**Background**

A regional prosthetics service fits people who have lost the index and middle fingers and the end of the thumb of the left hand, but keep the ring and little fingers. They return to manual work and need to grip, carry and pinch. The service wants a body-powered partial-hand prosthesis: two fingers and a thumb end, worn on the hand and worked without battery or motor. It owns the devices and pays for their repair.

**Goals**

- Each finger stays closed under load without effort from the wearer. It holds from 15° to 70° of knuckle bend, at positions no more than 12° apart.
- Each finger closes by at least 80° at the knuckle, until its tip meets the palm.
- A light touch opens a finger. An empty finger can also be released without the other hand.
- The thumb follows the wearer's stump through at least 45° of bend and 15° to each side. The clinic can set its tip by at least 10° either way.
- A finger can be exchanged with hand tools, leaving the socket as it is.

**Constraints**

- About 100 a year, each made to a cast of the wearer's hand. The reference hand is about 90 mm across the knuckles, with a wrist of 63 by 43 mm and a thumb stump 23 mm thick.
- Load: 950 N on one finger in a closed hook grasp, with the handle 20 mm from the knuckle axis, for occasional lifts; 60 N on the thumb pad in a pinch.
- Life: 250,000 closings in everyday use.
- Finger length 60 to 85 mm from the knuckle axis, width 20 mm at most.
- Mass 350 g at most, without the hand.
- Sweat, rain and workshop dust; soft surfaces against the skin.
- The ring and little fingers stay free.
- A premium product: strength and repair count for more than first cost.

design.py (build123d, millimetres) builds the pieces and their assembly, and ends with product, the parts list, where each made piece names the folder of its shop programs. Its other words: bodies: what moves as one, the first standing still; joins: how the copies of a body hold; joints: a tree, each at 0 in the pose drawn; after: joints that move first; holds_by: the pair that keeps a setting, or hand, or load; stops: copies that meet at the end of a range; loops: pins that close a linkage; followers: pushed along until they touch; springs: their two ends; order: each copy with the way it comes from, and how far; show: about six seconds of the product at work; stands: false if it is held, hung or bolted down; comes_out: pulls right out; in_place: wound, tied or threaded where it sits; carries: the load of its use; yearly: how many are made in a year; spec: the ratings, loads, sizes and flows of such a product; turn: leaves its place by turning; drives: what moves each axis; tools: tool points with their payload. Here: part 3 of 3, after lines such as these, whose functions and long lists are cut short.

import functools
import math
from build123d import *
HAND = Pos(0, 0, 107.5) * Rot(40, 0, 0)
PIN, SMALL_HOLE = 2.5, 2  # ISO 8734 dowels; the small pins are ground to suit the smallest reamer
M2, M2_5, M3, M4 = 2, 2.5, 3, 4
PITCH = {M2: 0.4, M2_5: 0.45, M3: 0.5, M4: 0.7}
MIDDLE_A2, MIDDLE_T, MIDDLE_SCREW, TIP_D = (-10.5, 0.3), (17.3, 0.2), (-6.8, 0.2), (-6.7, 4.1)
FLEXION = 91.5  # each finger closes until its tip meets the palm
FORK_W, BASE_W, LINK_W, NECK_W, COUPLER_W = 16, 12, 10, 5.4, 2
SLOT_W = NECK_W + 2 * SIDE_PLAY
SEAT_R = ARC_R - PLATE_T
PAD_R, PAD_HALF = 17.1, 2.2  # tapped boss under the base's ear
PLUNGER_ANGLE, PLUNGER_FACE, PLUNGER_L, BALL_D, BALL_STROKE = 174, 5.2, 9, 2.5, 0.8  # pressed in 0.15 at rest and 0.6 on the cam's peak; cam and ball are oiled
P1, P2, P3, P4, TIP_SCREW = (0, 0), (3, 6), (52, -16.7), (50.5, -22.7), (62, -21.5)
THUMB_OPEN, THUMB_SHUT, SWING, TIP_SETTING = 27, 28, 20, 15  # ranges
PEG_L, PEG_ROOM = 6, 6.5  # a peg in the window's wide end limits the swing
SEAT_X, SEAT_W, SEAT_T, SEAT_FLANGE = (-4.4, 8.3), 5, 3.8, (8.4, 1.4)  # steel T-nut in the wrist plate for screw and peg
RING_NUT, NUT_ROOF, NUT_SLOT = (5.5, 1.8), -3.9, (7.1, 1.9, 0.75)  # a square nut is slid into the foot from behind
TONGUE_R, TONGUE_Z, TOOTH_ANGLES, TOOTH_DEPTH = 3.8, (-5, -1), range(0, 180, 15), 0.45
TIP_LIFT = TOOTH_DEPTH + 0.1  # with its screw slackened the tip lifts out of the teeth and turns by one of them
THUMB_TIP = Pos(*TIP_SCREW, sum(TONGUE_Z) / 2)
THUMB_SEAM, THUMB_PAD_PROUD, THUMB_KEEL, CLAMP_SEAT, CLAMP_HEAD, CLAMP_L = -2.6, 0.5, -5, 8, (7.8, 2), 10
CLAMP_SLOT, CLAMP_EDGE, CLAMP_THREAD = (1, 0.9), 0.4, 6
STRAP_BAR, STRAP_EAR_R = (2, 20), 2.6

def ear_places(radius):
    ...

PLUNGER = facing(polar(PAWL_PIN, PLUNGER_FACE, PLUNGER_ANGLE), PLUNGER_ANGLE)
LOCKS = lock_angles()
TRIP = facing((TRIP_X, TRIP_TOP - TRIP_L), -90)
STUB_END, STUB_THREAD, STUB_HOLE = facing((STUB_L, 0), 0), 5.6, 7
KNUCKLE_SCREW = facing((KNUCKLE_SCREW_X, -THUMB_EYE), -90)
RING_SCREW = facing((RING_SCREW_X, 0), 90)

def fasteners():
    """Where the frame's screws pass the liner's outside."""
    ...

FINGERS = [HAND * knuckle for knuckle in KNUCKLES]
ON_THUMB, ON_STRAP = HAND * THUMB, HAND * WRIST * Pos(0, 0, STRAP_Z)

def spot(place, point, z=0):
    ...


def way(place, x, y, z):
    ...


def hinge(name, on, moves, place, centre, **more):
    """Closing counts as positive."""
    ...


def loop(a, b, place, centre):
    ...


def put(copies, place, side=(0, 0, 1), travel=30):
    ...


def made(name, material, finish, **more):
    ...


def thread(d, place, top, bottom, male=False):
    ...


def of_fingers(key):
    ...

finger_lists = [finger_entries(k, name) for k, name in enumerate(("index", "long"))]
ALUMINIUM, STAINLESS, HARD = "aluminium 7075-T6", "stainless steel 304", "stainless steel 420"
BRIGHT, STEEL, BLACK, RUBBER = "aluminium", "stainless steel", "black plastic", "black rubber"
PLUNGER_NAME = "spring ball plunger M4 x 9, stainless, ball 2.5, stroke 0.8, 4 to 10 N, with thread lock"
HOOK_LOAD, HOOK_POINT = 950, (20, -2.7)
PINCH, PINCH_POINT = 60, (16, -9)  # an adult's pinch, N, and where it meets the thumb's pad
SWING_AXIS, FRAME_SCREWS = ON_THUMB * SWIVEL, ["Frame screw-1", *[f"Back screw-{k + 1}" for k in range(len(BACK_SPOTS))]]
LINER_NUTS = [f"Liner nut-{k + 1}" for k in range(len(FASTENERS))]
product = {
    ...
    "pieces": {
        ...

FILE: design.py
        **made("Knuckle plate", HARD, STEEL, threads=[thread(M2_5, place, 0, SEAT_R - PAD_R) for place in ear_places(PAD_R)]),
        **made("Mount spacer", ALUMINIUM, BRIGHT),
        **made("Base", ALUMINIUM, BRIGHT),
        **made("Main link", ALUMINIUM, BRIGHT, threads=[thread(M4, PLUNGER, 5.8, 1.6)]),
        **made("Rack link", HARD, "dark steel", threads=[thread(M2, TRIP, -0.4, -4.2)]),
        **made("Pawl", HARD, STEEL),
        **made("Return spring", "stainless spring steel 301", STEEL),
        **made("Spring sleeve", "acetal (POM)", BLACK),
        **made("Middle link", ALUMINIUM, BRIGHT, threads=[thread(M2_5, Pos(*MIDDLE_SCREW), side * LINK_W / 2, side * SLOT_W / 2) for side in (-1, 1)]),
        **made("Coupler", STAINLESS, STEEL),
        **made("Tip link", ALUMINIUM, BRIGHT, threads=[thread(M2, STUB_END, 0, -STUB_THREAD)]),
        **made("Hook pin", HARD, STEEL),
        **made("Coupler pin", HARD, STEEL),
        **made("Middle cover", "resin", BLACK),
        **made("Right grip", "silicone", RUBBER),
        **made("Left grip", "silicone", RUBBER),
        **made("Palm pad", "silicone", "#333336 rubber"),
        **made("Fingertip", "resin", BLACK),
        **made("Fingertip pad", "silicone", RUBBER),
        **made("Plate pad", "silicone", "#4c4c4f rubber"),
        **made("Wrist plate", "resin", BLACK),
        **made("Short strap", "fabric", "black fabric"),
        **made("Hook tab", "fabric", "black fabric"),
        **made("Long strap", "fabric", "black fabric"),
        **made("Strap loop", "stainless spring steel 301", "black paint"),
        **made("Swivel seat", STAINLESS, "blackened steel", threads=[thread(M2_5, Pos(), 0, -SEAT_T)]),
        **made("Swivel washer", HARD, "blackened steel"),
        **made("Thumb anchor", HARD, STEEL, threads=[thread(M2_5, KNUCKLE_SCREW, 0, -4)]),
        **made("Knuckle pad", "resin", BLACK),
        **made("Knuckle cushion", "silicone", "#4c4c4f rubber"),
        **made("Ring link", HARD, STEEL),
        **made("Side link", HARD, STEEL),
        **made("Tip carrier", HARD, STEEL, threads=[thread(M3, Pos(*TIP_SCREW), *TONGUE_Z[::-1])]),
        **made("Thumb pin", HARD, STEEL),
        **made("Thumb end pin", HARD, STEEL),
        **made("Thumb ring", "PA6", BLACK),
        **made("Thumb tip", "resin", BLACK),
        **made("Thumb pad", "silicone", RUBBER),
        **made("Clamp screw", "stainless steel 303", STEEL, threads=[thread(M3, Pos(), CLAMP_THREAD - CLAMP_L, -CLAMP_L, male=True)]),
        "Plunger": {"bought": PLUNGER_NAME, "material": STAINLESS, "finish": STEEL, "grams": 0.5, "threads": [thread(M4, Pos(), PLUNGER_L, 0, male=True)]},
        "Plunger ball": {"bought": PLUNGER_NAME, "material": HARD, "finish": STEEL, "grams": 0.06},
        **{f"{name} potting": {"bought": "toughened two-part epoxy, poured", "material": "resin", "finish": BLACK, "grams": grams} for name, grams in (("Index", 4.6), ("Long", 6.1))},
        **{name: {"bought": size, "material": "stainless steel 316", "finish": STEEL} for name, size in {
            "Frame washer": "ISO7089 M3", "Frame screw": "ISO7380 M3x5", "Back screw": "ISO7380 M3x6", "Mount screw": "ISO10642 M2x8", "Base screw": "ISO7380 M2.5x5", "Release screw": "ISO4026 M2x6",
            "Cover screw": "ISO7380 M2.5x4", "Tip screw": "ISO4762 M2x6", "Swivel screw": "ISO10642 M2.5x8", "Pad screw": "ISO10642 M2.5x5", "Ring screw": "ISO7380 M3x6"}.items()},
        **{name: {"bought": f"hardened and ground dowel pin {d} m6 x {length}, ISO 8734 in stainless C1, 50 HRC", "material": HARD, "finish": STEEL}
           for name, d, length in (("Knuckle pin", PIN, FORK_W), ("Link pin", PIN, LINK_W), ("Swing peg", PIN, PEG_L), ("Strap bar", *STRAP_BAR))},
        "Ring nut": {"bought": "thin square nut M3, DIN 562", "material": STAINLESS, "finish": STEEL, "threads": [thread(M3, Pos(), 0, -RING_NUT[1])]},
    },
    "bodies": {
        "socket": ["Frame-1"],
        **finger_lists[0]["bodies"], **finger_lists[1]["bodies"],
        "thumb anchor": ["Thumb anchor-1", "Knuckle pad-1", "Knuckle cushion-1", "Pad screw-1", "Thumb pin-1", "Thumb end pin-3"],
        "ring link": ["Ring link-1", "Thumb ring-1", "Ring nut-1", "Ring screw-1"],
        "side link": ["Side link-1"],
        "tip carrier": ["Tip carrier-1", "Thumb end pin-1", "Thumb end pin-2"],
        "clamp screw": ["Clamp screw-1"],
        "thumb tip": ["Thumb tip-1", "Thumb pad-1"],
    },
    "joins": of_fingers("joins") + [  # the tips' pads and the cushions are primed, and bonded over their whole backs with silicone adhesive
        ["Plate pad-1", "Wrist plate-1", "glue"], ["Knuckle cushion-1", "Knuckle pad-1", "glue"], ["Thumb pad-1", "Thumb tip-1", "glue"],
        ["Palm facing-1", "Frame-1", "glue"], *[["Liner-1", insert, "overmould"] for insert in ("Liner cloth-1", *LINER_NUTS)],
        *[[copy, "Wrist plate-1", "glue"] for copy in ("Swivel seat-1", "Strap bar-1", "Strap bar-2")], ["Swing peg-1", "Swivel seat-1", "press"],
        *[[pin, "Thumb anchor-1", "press"] for pin in ("Thumb pin-1", "Thumb end pin-3")], *[[f"Thumb end pin-{n}", "Tip carrier-1", "press"] for n in (1, 2)],
        ["Short strap-1", "Strap bar-2", "tie"], ["Long strap-1", "Strap bar-1", "tie"],  # each is folded round its bar and sewn to itself
        ["Hook tab-1", "Long strap-1", "sew"], ["Long strap-1", "Liner-1", "tie"]],  # the band is cinched round the liner through the loop, and closed by the hook tab
    "joints": of_fingers("joints") + [
        # Swing and hinge run free: the wearer's stump moves and holds them through the ring
        hinge("thumb swing", "socket", "thumb anchor", SWING_AXIS, (0, 0), range=[-SWING, SWING], holds_by="hand", posed=True),
        hinge("thumb hinge", "thumb anchor", "ring link", ON_THUMB, P1, range=[-THUMB_OPEN, THUMB_SHUT], holds_by="hand", posed=True),
        hinge("thumb side pivot", "thumb anchor", "side link", ON_THUMB, P2),
        hinge("thumb end joint", "ring link", "tip carrier", ON_THUMB, P3),
        {"name": "thumb clamp", "type": "screw", "on": "tip carrier", "moves": "clamp screw", "at": spot(ON_THUMB, TIP_SCREW), "axis": way(ON_THUMB, 0, 0, 1), "pitch": PITCH[M3], "range": [0, 3000], "comes_out": True},
        {"name": "thumb tip setting", "type": "turn-slide", "on": "tip carrier", "moves": "thumb tip", "at": spot(ON_THUMB, TIP_SCREW), "axis": way(ON_THUMB, 0, 0, 1),
         "range": {"slide": [0, TIP_LIFT], "turn": [-TIP_SETTING, TIP_SETTING]}, "after": {"thumb clamp": 720, "thumb tip setting.slide": TIP_LIFT}, "holds_by": ["Tip carrier-1", "Thumb tip-1"]}],
    "loops": of_fingers("loops") + [loop("side link", "tip carrier", ON_THUMB, P4)],
    "followers": of_fingers("followers"),
    "springs": of_fingers("springs"),
    "stops": of_fingers("stops") + [
        *[{"joint": "thumb swing", "at": at, "between": ["Thumb anchor-1", "Swing peg-1"]} for at in (-SWING, SWING)],
        *[{"joint": "thumb hinge", "at": at, "between": ["Ring link-1", "Thumb anchor-1"]} for at in (-THUMB_OPEN, THUMB_SHUT)]],
    "order": [
        {"put": ["Frame-1"]}, *of_fingers("anchor"), put(["Palm facing-1"], HAND, travel=60),
        {"group": "liner", "steps": [{"put": ["Liner cloth-1"]}, *[put([nut], HAND * place, (0, 0, -1), 10) for nut, place in zip(LINER_NUTS, fasteners())], {"put": ["Liner-1"], "in_place": "poured"}]},
        put(["@liner"], HAND, (0.33, 0.94, 0.04), 140),
        *[put([copy], HAND * place) for k, place in enumerate(fasteners()) for copy in (f"Frame washer-{k + 1}", FRAME_SCREWS[k])],
        *of_fingers("order"),
        {"group": "ring", "steps": [{"put": ["Thumb ring-1"]}, put(["Ring nut-1"], ON_THUMB, (-1, 0, 0)), *[put([copy], ON_THUMB * RING_SCREW) for copy in ("Ring link-1", "Ring screw-1")]]},
        {"group": "swivel seat", "steps": [{"put": ["Swivel seat-1"]}, put(["Swing peg-1"], SWING_AXIS)]},
        {"group": "wrist plate", "steps": [{"put": ["Wrist plate-1"]}, put(["@swivel seat"], SWING_AXIS, (1, 0, 0)),
                                           put(["Strap bar-1", "Strap bar-2"], ON_STRAP), put(["Plate pad-1"], ON_STRAP, (-0.93, -0.36, 0))]},
        {"group": "thumb", "steps": [
            {"put": ["Thumb anchor-1"]}, put(["@ring"], ON_THUMB), put(["Thumb end pin-3"], ON_THUMB),
            put(["Tip carrier-1"], ON_THUMB, (1, 0, 0)), put(["Thumb end pin-1"], ON_THUMB),
            put(["Side link-1"], ON_THUMB, (0, 0, -1)), put(["Thumb pin-1", "Thumb end pin-2"], ON_THUMB, (0, 0, -1)),
            *[put([copy], ON_THUMB * KNUCKLE_SCREW) for copy in ("Knuckle pad-1", "Pad screw-1", "Knuckle cushion-1")],
            {"put": ["Thumb tip-1"], "path": [way(ON_THUMB, 0, 0, TIP_LIFT - 0.05), way(ON_THUMB, 30, 0, 0)]}, put(["Thumb pad-1"], ON_THUMB, (0, -1, 0)), put(["Clamp screw-1"], ON_THUMB),
            put(["@wrist plate"], SWING_AXIS, (0, 0, -1)), put(["Swivel washer-1"], SWING_AXIS), put(["Swivel screw-1"], SWING_AXIS)]},
        put(["@thumb"], ON_STRAP, (0.93, 0.36, 0), 80), put(["Strap loop-1"], ON_STRAP, (0, 1, 0)),
        {"put": ["Long strap-1"], "in_place": "threaded"}, {"put": ["Short strap-1"], "in_place": "threaded"}, {"put": ["Hook tab-1"], "in_place": "threaded"}],
    "show": [
        {"move": {"thumb hinge": -22, "thumb swing": -15}, "seconds": 0.8}, {"move": {"index knuckle": math.ceil(LOCKS[4]), "long knuckle": math.ceil(LOCKS[5])}, "seconds": 1.4},
        {"move": {"thumb hinge": 14.2, "thumb swing": 4}, "seconds": 1.2}, {"move": {"thumb hinge": -12, "thumb swing": 0}, "seconds": 0.8},
        {"move": {"index knuckle": FLEXION, "long knuckle": FLEXION}, "seconds": 1}, {"move": {"index knuckle": 0, "long knuckle": 0, "thumb hinge": 0}, "seconds": 1}],
    "stands": False,
    "carries": [{"on": ["Main link-2"], "newtons": HOOK_LOAD, "way": way(FINGERS[1], 0, 1, 0)}],
    "tools": [{"on": f"Main link-{k + 1}", "at": spot(finger, HOOK_POINT), "payload_kg": round(HOOK_LOAD / 9.81)} for k, finger in enumerate(FINGERS)],
    "drives": [],  # the wearer moves every axis
    "spec": {"grams": 250,
             "loads": [{"on": "Thumb pad-1", "newtons": PINCH, "way": way(ON_THUMB, 0, 1, 0), "at": spot(ON_THUMB * THUMB_TIP, PINCH_POINT)}]},
}
